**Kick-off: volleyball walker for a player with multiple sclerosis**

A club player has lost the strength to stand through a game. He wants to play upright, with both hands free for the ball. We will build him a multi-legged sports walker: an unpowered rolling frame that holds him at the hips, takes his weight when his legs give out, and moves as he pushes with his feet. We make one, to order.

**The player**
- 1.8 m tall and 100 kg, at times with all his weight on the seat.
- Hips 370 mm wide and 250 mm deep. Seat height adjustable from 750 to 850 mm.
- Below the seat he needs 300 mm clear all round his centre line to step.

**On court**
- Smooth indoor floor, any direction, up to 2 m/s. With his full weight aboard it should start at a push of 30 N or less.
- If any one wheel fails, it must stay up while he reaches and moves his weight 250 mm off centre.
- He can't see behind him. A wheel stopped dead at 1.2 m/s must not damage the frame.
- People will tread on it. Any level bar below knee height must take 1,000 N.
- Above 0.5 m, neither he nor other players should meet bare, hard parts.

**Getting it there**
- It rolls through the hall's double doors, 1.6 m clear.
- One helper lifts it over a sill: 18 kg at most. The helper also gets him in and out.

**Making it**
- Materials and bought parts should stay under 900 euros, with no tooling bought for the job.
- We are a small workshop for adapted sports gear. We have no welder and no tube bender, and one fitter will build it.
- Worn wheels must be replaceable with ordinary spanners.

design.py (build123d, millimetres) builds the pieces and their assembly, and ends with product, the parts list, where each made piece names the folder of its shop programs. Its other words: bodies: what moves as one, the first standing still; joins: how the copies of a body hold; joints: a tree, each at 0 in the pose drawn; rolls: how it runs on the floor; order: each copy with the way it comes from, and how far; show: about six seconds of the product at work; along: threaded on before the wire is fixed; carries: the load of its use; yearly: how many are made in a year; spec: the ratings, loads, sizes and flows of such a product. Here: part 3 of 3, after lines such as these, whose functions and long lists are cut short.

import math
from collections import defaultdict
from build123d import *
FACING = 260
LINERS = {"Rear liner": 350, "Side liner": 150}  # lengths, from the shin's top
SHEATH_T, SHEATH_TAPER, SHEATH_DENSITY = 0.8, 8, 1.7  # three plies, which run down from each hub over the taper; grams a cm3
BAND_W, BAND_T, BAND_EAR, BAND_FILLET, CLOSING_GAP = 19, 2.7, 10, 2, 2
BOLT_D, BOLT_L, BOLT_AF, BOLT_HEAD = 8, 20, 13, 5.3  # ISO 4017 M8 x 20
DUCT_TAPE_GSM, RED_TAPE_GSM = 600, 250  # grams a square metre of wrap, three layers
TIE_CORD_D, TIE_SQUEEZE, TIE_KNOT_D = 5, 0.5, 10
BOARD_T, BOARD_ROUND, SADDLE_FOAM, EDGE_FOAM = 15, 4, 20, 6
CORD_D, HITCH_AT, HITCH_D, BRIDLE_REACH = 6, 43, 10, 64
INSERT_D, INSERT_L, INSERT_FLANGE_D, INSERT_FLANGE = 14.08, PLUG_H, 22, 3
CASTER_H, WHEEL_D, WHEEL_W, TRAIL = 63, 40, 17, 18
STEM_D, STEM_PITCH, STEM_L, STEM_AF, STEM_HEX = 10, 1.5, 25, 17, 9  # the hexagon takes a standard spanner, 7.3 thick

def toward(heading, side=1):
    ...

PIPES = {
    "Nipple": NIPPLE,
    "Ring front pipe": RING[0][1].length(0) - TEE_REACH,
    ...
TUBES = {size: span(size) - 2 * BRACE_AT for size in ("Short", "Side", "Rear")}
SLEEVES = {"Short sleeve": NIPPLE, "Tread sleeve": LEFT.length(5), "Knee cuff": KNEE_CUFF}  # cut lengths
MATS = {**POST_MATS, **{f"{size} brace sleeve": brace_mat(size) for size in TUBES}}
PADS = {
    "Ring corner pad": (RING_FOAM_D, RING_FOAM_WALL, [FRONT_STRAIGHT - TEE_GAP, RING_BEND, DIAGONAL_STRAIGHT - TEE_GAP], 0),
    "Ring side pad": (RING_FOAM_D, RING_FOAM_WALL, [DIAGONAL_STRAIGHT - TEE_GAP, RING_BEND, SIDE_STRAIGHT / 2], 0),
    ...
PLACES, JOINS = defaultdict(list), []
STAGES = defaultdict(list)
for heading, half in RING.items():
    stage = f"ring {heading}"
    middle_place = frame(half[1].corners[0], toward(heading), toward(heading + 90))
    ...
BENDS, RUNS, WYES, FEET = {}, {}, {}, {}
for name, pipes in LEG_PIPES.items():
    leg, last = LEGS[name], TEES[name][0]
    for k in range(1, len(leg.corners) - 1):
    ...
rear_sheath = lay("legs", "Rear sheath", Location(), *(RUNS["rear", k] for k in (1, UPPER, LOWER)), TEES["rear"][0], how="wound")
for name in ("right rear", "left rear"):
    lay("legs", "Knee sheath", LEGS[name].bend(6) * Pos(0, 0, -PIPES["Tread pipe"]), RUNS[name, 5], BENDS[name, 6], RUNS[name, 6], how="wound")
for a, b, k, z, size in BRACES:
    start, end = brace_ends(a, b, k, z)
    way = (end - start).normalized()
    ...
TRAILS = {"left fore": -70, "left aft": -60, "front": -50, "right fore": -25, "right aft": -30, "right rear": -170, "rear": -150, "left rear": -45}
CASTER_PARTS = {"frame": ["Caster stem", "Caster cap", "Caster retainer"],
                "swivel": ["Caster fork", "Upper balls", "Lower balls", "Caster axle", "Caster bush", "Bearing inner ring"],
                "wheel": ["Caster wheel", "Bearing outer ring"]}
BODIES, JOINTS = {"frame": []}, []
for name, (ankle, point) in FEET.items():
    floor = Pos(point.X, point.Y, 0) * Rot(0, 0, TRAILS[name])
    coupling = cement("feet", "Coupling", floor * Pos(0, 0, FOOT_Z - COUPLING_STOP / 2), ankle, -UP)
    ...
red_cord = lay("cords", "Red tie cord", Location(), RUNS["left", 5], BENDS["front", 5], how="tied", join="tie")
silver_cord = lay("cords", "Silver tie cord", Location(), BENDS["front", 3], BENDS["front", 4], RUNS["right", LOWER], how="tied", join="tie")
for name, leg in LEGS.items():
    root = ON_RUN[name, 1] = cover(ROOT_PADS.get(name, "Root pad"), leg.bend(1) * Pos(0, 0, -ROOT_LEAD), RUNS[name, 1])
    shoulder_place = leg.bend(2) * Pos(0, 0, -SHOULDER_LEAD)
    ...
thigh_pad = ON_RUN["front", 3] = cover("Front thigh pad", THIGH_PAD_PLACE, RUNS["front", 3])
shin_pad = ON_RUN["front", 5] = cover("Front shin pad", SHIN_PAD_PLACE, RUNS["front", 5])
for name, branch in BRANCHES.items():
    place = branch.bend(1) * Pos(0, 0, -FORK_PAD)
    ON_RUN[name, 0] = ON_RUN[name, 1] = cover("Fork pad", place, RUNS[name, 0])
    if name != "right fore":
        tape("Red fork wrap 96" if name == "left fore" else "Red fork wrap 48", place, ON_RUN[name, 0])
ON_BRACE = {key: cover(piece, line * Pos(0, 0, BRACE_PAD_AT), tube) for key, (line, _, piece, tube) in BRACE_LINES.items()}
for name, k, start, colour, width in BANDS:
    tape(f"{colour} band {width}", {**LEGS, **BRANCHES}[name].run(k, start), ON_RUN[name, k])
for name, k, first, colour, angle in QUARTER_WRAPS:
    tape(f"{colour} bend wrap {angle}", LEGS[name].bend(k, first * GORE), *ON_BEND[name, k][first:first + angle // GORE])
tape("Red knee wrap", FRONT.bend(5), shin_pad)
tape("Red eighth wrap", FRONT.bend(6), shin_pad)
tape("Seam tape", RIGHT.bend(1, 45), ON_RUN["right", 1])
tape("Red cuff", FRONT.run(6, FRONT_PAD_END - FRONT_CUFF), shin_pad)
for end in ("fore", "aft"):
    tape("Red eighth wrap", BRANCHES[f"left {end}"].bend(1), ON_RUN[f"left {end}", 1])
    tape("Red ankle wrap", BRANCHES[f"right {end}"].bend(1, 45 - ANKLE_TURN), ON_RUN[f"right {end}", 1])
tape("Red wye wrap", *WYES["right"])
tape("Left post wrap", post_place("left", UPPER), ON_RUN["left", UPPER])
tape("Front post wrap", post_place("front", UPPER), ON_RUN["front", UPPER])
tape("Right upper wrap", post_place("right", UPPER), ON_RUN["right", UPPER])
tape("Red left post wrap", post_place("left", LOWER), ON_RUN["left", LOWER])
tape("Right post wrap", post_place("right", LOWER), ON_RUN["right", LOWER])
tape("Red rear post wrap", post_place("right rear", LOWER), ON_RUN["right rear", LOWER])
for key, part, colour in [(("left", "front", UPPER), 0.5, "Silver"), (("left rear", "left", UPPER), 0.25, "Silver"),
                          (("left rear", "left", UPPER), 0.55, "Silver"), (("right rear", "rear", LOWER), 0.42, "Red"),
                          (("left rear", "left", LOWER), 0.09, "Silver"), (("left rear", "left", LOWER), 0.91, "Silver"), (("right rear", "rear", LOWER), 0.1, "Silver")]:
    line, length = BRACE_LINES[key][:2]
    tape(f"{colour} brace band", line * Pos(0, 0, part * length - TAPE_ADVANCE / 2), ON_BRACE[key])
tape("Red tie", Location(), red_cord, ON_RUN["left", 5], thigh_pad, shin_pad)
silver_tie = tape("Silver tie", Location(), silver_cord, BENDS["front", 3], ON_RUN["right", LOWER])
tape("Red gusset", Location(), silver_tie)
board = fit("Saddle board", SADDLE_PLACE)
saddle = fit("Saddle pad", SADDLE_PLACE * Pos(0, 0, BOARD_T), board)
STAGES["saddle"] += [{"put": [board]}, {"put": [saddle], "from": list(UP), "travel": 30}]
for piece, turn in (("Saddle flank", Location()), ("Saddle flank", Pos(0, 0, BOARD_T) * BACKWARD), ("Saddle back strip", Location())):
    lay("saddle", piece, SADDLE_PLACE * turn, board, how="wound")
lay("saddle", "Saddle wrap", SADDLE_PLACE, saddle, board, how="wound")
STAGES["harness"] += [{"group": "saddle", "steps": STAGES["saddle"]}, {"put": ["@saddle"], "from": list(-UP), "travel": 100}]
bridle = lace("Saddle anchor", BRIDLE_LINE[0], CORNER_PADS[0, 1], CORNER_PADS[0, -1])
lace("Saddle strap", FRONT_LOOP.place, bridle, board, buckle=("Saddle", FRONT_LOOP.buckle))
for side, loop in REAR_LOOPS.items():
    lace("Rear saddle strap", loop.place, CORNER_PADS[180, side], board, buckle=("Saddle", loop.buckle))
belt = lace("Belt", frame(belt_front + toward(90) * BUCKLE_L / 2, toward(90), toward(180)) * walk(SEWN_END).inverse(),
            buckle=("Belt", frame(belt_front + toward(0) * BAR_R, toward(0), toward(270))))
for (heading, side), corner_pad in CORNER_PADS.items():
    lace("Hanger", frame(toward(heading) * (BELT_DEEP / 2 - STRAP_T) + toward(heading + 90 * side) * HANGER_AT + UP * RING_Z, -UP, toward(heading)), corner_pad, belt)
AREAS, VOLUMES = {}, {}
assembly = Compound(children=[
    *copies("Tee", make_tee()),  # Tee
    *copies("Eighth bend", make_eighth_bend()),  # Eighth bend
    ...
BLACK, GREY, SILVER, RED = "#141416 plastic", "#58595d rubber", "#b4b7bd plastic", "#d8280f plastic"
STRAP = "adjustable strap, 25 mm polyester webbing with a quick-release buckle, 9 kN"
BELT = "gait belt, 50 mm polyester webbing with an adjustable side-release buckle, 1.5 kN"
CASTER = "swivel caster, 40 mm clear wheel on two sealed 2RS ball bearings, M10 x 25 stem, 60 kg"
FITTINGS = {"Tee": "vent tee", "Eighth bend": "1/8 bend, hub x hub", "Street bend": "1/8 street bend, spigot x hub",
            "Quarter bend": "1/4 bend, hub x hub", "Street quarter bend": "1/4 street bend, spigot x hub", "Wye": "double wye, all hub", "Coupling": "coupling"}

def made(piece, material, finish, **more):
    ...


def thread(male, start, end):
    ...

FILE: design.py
PIECES = {
    **{piece: {"bought": f"ABS drain fitting 1-1/2 in, {kind}", "material": "ABS", "finish": BLACK} for piece, kind in FITTINGS.items()},
    **{piece: made(piece, "ABS", BLACK) for piece in [*PIPES, "Band collar", "Foot plug"]},
    **{piece: made(piece, "aluminium 6061-T6", "aluminium") for piece in LINERS},
    # A sheath is a length off the roll, listed in the shape that it is wound to
    **{piece: {"bought": "woven glass tape 50 mm, 260 g/m2, three plies laid in epoxy", "material": "glass fibre laminate", "finish": BLACK,
               "grams": round(VOLUMES.get(piece, 0) * SHEATH_DENSITY)} for piece in ("Rear sheath", "Knee sheath")},
    **{piece: {"bought": f"pre-stretched polyester cord {TIE_CORD_D} mm, 7 kN", "material": "fabric", "finish": SILVER} for piece in ("Red tie cord", "Silver tie cord")},
    **{piece: made(piece, "foam", GREY) for piece in [*SLEEVES, *MATS, "Gore", "Saddle pad"]},
    **{piece: {"bought": f"slit polyethylene pipe insulation {d} x {wall}, cut to {sum(m[0] * math.radians(abs(m[1])) if isinstance(m, tuple) else m for m in moves):.0f}",
               "material": "foam", "finish": GREY} for piece, (d, wall, moves, _) in PADS.items()},
    **{f"{size} brace": made(f"{size} brace", "structural steel S355", "dark grey paint") for size in TUBES},
    **{piece: {"bought": f"aluminium fence brace band for {post} in post, {BAND_W} x {BAND_T}", "material": "aluminium 5052-H32", "finish": "aluminium"}
       for piece, post in (("Brace band", "1-7/8"), ("Wide brace band", "2"))},
    "Brace bolt": {"bought": f"ISO4017 M{BOLT_D}x{BOLT_L}"},
    "Brace nut": {"bought": f"ISO7040 M{BOLT_D}"},
    "Insert": made("Insert", "brass C360", "brass", **thread(False, 0, INSERT_L + INSERT_FLANGE)),
    "Lock washer": {"bought": "serrated contact washer NF E 25-511 L M10", "material": "spring steel", "finish": "zinc steel"},
    **{part: {"bought": CASTER, "material": "steel", "finish": "zinc steel"} for parts in CASTER_PARTS.values() for part in parts},
    "Saddle board": made("Saddle board", "plywood", "plywood"),
    **{piece: {"bought": f"self-adhesive foam strip {BOARD_T} x {EDGE_FOAM}", "material": "foam", "finish": GREY} for piece in ("Saddle flank", "Saddle back strip")},
    "Saddle anchor": {"bought": f"polyester accessory cord {CORD_D} mm, 8 kN", "material": "fabric", "finish": SILVER},
    **{piece: {"bought": STRAP, "material": "fabric", "finish": SILVER} for piece in ("Saddle strap", "Rear saddle strap")},
    **{f"Saddle buckle {half}": {"bought": STRAP, "material": "aluminium 7075-T6", "finish": "aluminium"} for half in ("socket", "prong")},
    "Hanger": {"bought": "hook-and-loop strap 25 mm", "material": "fabric", "finish": SILVER},
    "Belt": {"bought": BELT, "material": "fabric", "finish": BLACK},
    **{f"Belt buckle {half}": {"bought": BELT, "material": "acetal (POM)", "finish": BLACK} for half in ("socket", "prong")},
}
PIECES["Caster stem"].update(thread(True, CASTER_H, CASTER_H + STEM_L))
PIECES["Caster wheel"].update(material="TPU", finish="clear")
for piece in PLACES:  # all that is left is tape: each wrap is a length off the roll, listed in the shape that it is wound to
    red = piece.startswith("Red") or piece in ("Ring patch", "Tee patch", "Right post wrap")
    PIECES.setdefault(piece, {"bought": "self-adhesive " + ("red sheathing tape 48 mm" if red else "silver duct tape 48 mm"), "material": "tape", "finish": RED if red else SILVER,
                              "grams": round(AREAS.get(piece, 0) * (RED_TAPE_GSM if red else DUCT_TAPE_GSM), 1)})


def swivels(course, further=0):
    """Turns every caster so that its wheel trails behind a push toward `course`."""
    return {f"{name} swivel": (course - trail) % 360 - 180 + further for name, trail in TRAILS.items()}


product = {
    "name": "Six-legged",
    "yearly": 1,
    "pieces": PIECES,
    "bodies": BODIES,
    "joins": JOINS,
    "joints": JOINTS,
    "rolls": {"along": list(toward(0)), "wheels": [[f"{name} roll", BODIES[f"{name} wheel"][0]] for name in FEET]},
    "order": [*STAGES["ring 180"], {"group": "front half", "steps": STAGES["ring 0"]}, {"put": ["@front half"], "from": list(toward(0)), "travel": 60},
              *STAGES["legs"], *STAGES["braces"], *STAGES["feet"], *STAGES["cords"], *STAGES["foam"], *STAGES["tape"], *STAGES["harness"]],
    "show": [{"move": {**swivels(FACING), "roll": 60}, "seconds": 0.8}, {"move": {"roll": 700}, "seconds": 1.7},
             {"move": {**swivels(FACING, 180), "roll": 660}, "seconds": 0.9}, {"move": {"roll": -100}, "seconds": 1.8},
             {"move": {**swivels(FACING), "roll": 0}, "seconds": 0.9}],
    "carries": [{"on": [saddle], "newtons": 1000}],  # a user of 100 kg, all his weight on the saddle
    "spec": {"grams": 14200},
}
